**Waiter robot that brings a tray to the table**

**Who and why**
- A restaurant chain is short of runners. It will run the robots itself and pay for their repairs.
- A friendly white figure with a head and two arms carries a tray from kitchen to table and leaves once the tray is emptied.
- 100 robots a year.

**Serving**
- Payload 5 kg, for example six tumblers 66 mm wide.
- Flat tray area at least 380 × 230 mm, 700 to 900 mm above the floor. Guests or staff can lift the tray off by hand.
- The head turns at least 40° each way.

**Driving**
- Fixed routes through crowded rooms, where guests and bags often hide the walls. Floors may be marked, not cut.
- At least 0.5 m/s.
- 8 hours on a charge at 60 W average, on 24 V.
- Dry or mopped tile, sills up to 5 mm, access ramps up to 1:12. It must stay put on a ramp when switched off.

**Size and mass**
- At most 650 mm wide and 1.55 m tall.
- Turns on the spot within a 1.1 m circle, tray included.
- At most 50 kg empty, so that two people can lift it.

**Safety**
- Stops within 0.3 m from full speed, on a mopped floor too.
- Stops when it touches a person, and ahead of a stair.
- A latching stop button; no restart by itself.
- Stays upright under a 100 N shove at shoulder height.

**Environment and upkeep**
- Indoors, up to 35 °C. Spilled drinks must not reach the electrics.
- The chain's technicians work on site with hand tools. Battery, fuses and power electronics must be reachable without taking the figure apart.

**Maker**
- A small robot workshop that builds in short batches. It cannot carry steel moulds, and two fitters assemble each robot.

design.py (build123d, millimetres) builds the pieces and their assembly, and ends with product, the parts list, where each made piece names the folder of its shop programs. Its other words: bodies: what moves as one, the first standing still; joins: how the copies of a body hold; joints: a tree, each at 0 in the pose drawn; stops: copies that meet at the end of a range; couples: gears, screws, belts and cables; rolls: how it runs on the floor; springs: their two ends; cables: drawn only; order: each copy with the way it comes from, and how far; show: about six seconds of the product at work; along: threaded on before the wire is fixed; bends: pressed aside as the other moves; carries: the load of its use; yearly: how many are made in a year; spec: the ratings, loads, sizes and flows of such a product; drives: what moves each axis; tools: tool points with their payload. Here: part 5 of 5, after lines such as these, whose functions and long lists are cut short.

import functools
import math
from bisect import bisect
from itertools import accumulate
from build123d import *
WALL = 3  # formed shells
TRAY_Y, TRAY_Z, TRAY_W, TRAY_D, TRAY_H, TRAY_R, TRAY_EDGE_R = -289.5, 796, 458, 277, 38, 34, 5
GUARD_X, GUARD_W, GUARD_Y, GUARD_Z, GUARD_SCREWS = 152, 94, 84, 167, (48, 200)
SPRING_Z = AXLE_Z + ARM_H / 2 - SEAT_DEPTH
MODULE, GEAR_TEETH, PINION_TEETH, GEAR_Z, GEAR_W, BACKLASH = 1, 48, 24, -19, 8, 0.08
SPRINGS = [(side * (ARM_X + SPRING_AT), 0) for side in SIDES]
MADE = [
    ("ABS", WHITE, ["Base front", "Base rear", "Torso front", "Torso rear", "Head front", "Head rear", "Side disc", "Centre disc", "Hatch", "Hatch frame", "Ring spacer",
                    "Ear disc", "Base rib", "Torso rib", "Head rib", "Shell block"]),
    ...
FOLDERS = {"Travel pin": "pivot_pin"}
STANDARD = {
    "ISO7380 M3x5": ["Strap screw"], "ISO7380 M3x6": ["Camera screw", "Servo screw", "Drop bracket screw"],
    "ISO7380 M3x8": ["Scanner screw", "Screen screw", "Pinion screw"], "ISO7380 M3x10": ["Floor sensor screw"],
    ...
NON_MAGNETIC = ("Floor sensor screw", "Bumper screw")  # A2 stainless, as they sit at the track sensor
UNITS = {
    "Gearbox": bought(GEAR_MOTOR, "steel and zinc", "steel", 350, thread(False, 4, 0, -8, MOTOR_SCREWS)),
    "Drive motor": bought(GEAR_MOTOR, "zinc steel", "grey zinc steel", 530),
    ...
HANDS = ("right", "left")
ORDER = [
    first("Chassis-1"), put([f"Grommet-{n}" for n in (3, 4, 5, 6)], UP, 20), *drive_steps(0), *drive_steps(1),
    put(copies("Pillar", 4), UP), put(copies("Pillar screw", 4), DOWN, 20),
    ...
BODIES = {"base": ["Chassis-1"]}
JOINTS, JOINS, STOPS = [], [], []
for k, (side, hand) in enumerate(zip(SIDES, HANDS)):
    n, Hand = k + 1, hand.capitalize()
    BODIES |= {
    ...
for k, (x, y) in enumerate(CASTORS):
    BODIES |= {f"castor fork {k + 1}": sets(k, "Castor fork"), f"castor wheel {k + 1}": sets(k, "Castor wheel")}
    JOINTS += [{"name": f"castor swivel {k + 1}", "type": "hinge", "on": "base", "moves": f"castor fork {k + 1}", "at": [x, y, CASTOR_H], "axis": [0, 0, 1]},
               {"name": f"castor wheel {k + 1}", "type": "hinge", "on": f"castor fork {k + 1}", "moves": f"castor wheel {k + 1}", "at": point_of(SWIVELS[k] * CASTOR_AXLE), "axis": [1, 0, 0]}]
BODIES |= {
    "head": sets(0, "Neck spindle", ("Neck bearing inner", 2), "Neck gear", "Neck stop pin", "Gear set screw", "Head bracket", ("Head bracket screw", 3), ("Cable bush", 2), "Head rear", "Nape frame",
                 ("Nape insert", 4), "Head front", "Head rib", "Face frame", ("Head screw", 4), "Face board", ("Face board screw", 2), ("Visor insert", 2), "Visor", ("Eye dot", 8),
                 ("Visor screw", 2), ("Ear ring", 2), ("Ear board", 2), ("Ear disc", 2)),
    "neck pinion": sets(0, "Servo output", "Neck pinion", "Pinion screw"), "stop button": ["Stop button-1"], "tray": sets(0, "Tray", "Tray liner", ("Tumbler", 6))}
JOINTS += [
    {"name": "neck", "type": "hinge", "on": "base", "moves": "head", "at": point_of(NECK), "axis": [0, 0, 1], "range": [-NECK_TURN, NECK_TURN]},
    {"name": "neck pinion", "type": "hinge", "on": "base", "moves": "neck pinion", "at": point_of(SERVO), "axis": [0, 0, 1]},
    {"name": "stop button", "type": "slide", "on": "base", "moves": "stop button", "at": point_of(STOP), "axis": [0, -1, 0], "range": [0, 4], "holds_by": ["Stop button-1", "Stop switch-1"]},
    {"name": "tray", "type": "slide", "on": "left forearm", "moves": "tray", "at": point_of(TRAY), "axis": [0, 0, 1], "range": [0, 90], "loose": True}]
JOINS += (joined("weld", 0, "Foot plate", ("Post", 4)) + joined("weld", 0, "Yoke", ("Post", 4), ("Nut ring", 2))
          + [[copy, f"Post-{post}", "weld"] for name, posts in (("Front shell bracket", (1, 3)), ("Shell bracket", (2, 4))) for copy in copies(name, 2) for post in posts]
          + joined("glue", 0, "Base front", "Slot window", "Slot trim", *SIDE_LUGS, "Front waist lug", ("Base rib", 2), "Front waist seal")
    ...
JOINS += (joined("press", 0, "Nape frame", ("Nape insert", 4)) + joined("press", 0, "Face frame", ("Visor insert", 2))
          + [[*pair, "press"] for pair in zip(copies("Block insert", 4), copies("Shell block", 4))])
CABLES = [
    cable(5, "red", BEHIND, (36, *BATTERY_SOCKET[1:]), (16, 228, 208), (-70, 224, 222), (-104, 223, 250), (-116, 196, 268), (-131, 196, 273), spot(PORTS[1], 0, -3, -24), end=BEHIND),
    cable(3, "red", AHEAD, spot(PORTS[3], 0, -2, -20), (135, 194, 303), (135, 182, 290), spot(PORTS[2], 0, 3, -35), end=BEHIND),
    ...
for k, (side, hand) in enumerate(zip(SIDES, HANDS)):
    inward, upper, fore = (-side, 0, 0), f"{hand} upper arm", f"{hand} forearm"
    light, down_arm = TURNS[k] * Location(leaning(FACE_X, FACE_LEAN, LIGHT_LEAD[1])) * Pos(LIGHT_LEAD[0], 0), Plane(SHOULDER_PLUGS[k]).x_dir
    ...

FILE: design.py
product = {
    "name": "Tray-serving waiter robot",
    "yearly": 100,
    "pieces": {name: {"folder": FOLDERS.get(name, name.lower().replace(" ", "_")), "material": material, "finish": finish} for material, finish, names in MADE for name in names}
    | {name: {"bought": size, **({"material": "stainless steel 304", "finish": "stainless steel"} if name in NON_MAGNETIC else {})} for size, names in STANDARD.items() for name in names}
    | UNITS,
    "bodies": BODIES,
    "joins": JOINS,
    "joints": JOINTS,
    "stops": STOPS,
    "couples": [{"follows": "neck pinion", "drive": "neck", "ratio": -GEAR_TEETH / PINION_TEETH, "between": ["Neck pinion-1", "Neck gear-1"]}],
    "springs": [{"copy": f"Spring-{k + 1}", "from": [f"{HANDS[k]} swing arm", [x, y, SPRING_Z]], "to": ["base", [x, y, GUARD_Z]]} for k, (x, y) in enumerate(SPRINGS)],
    "bends": [[f"Buffer-{n}", f"Swing arm-{n}"] for n in (1, 2)],
    "rolls": {"along": [0, -1, 0], "wheels": [["right wheel", "Tyre-1"], ["left wheel", "Tyre-2"], *([f"castor wheel {n}", f"Castor wheel-{n}"] for n in (1, 2, 3, 4))]},
    # The gear motors bear 3.7 N m at 2.8 A. Their drivers give 2.5 A without a break and 4.2 A for seconds, which sets the wheels' ratings.
    # From the full 0.62 m/s the loaded robot stops in 0.12 m, on a wet floor in 0.2 m; the front drop sensors look 0.5 m ahead of the castors. It starts at 0.3 m/s2.
    # It backs at 0.15 m/s at most, and stops from that in 15 mm: the rear drop sensors lead the castors by 34, and the rear bumper the shell by 20.
    "drives": [*({"joint": f"{hand} wheel", "by": [f"Gearbox-{k + 1}", f"Motor shaft-{k + 1}"], "rated": 3.3, "peak": 5.5, "speed": 470, "brake": True} for k, hand in enumerate(HANDS)),
               {"joint": "neck", "by": ["Neck servo-1", "Servo output-1"], "rated": 1.3, "peak": 3.6, "speed": 60}],
    "tools": [{"on": "Tray-1", "at": [0, TRAY_Y, TRAY_Z + WALL], "payload_kg": 5}],
    "carries": [{"on": ["Tray-1"], "newtons": 50}],
    "cables": CABLES,
    "order": ORDER,
    "show": [{"light": True, "seconds": 0.4}, {"move": {"roll": 700}, "seconds": 2}, {"move": {"neck": -40}, "seconds": 0.8}, {"move": {"neck": 40}, "seconds": 1.2},
             {"move": {"tray": 90, "neck": 0}, "seconds": 1}, {"move": {"tray": 0}, "seconds": 0.6}, {"move": {"roll": 0}, "seconds": 1.5}],
    # The mass is an estimate.
    "spec": {"grams": 46000, "volts": 24, "watts": 60, "run_hours": 8},
}
